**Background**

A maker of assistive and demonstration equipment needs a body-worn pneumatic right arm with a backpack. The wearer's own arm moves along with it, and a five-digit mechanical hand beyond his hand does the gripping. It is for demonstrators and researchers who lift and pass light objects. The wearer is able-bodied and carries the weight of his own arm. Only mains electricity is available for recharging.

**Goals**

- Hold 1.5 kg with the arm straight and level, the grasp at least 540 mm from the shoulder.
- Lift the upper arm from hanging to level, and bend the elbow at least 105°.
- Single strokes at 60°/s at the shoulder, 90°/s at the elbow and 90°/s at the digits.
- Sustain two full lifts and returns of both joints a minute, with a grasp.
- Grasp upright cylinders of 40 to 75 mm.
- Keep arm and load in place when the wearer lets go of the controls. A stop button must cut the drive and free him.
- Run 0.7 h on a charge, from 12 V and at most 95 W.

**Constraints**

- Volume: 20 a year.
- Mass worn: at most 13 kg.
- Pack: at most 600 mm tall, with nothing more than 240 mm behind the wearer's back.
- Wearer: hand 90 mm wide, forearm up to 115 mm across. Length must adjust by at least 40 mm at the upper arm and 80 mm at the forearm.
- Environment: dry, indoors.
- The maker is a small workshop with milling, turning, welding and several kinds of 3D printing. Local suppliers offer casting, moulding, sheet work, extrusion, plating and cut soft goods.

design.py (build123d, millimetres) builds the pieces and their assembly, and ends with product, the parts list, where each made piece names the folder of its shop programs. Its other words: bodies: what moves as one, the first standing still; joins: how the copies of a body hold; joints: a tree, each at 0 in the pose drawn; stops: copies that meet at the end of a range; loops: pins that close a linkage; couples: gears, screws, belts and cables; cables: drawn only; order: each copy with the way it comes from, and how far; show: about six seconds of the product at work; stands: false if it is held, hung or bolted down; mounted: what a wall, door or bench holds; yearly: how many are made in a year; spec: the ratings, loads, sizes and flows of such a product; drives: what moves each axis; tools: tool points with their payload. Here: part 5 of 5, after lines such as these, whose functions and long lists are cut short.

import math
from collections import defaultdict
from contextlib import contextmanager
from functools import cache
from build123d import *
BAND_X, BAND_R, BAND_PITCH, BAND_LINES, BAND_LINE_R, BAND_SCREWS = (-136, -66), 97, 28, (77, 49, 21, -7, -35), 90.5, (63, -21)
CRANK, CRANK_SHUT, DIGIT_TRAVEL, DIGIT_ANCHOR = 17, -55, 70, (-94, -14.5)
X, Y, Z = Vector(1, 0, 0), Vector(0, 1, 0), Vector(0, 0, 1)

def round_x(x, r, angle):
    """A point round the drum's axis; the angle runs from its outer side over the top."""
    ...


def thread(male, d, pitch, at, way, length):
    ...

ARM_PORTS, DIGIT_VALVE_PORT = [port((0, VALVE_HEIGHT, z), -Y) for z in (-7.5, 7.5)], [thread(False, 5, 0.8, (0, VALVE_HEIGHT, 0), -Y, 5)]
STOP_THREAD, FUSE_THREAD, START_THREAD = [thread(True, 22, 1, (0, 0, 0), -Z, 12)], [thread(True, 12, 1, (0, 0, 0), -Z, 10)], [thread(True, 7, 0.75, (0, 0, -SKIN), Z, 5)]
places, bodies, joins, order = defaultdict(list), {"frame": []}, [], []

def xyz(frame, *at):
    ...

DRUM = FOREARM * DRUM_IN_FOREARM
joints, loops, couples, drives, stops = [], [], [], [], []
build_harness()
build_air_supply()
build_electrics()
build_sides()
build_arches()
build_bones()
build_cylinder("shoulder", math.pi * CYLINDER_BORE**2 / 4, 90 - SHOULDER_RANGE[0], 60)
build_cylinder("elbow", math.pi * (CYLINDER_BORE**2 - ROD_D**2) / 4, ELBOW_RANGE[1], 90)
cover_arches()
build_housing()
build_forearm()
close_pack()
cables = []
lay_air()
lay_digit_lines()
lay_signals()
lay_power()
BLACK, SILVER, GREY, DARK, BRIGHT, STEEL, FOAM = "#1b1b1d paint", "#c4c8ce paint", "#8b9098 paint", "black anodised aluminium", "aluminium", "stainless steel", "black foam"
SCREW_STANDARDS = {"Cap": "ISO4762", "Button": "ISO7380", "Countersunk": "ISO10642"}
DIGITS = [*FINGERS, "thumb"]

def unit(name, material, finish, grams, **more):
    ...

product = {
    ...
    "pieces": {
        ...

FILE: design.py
        "Digit valve": unit("solenoid valve 3/2, normally closed, M5, 12 V 1 W", "aluminium", GREY, 40, threads=DIGIT_VALVE_PORT),
        "Battery": unit("lithium-ion battery 12 V 95 Wh 20 A with protection board, thermistor and a separate charge inlet, fused 3 A and blocked against back-feed", "plastic", "blue plastic", 500),
        "Relay": unit("relay 12 V 1.6 W, contact 30 A, with mounting tab", "plastic", "black plastic", 30),
        "Blower": unit("fan 40 x 40 x 10, 12 V 0.8 W", "plastic", "black plastic", 14),
        "Stop button": unit("latching emergency stop switch 22 mm, two normally closed contacts, 12 V 15 A", "plastic", "red plastic", 35, threads=STOP_THREAD),
        "Button nut": unit("panel nut M22 x 1", "PA6", "black plastic", 2, threads=[thread(False, 22, 1, (0, 0, 0), Z, 4)]),
        "Fuse holder": unit("panel fuse holder 5 x 20 with 10 A slow fuse", "plastic", "black plastic", 7, threads=FUSE_THREAD),
        "Drain cock": unit("miniature panel ball cock, push-in 6 mm, M12 x 1, 1 MPa", "acetal", "black plastic", 12, threads=FUSE_THREAD),
        "Fuse nut": unit("panel nut M12 x 1", "PA6", "black plastic", 0.5, threads=[thread(False, 12, 1, (0, 0, 0), Z, 3)]),
        **{name: {"bought": f"{SCREW_STANDARDS[name.split()[0]]} {name.split()[2]}"} for name in places if " screw M" in name},
    },
    "bodies": bodies,
    "joins": joins,
    "joints": sorted(joints, key=lambda j: j["name"] not in ("swing", "shoulder", "elbow", "roll")),
    "stops": stops,
    "loops": loops,
    "couples": couples,
    "drives": drives,
    "tools": [{"on": "Palm-1", "at": xyz(DRUM, 58, 0, -33), "payload_kg": 1.5}],
    "cables": cables,
    "order": order,
    "show": [
        {"move": {**{name: -DIGIT_TRAVEL for name in DIGITS}, "elbow": -70, "shoulder": 35, "swing": -25}, "seconds": 1.6},
        {"move": {**{name: 0 for name in DIGITS}, "roll": -40}, "seconds": 1.2},
        {"move": {"shoulder": 70, "elbow": -30, "swing": 10, "roll": 40}, "seconds": 1.6},
        {"move": {"shoulder": 0, "elbow": 0, "swing": 0, "roll": 0}, "seconds": 1.8},
    ],
    "stands": False,
    "mounted": ["Back plate-1", "Hook-1", "Hook-2"],  # it is worn on the back, shoulders and waist, not fixed, and is laid on its lid when taken off
    "spec": {"grams": 10000, "volts": 12, "watts": 95, "run_hours": 0.7,
             "flows": [{"of": "air", "bar": 6, "bore": 2.5, **{mouth: xyz(DRUM, *round_x(x, BAND_LINE_R, angle)) for mouth, x in zip(("in", "out"), BAND_X)}} for angle in BAND_LINES]},
}
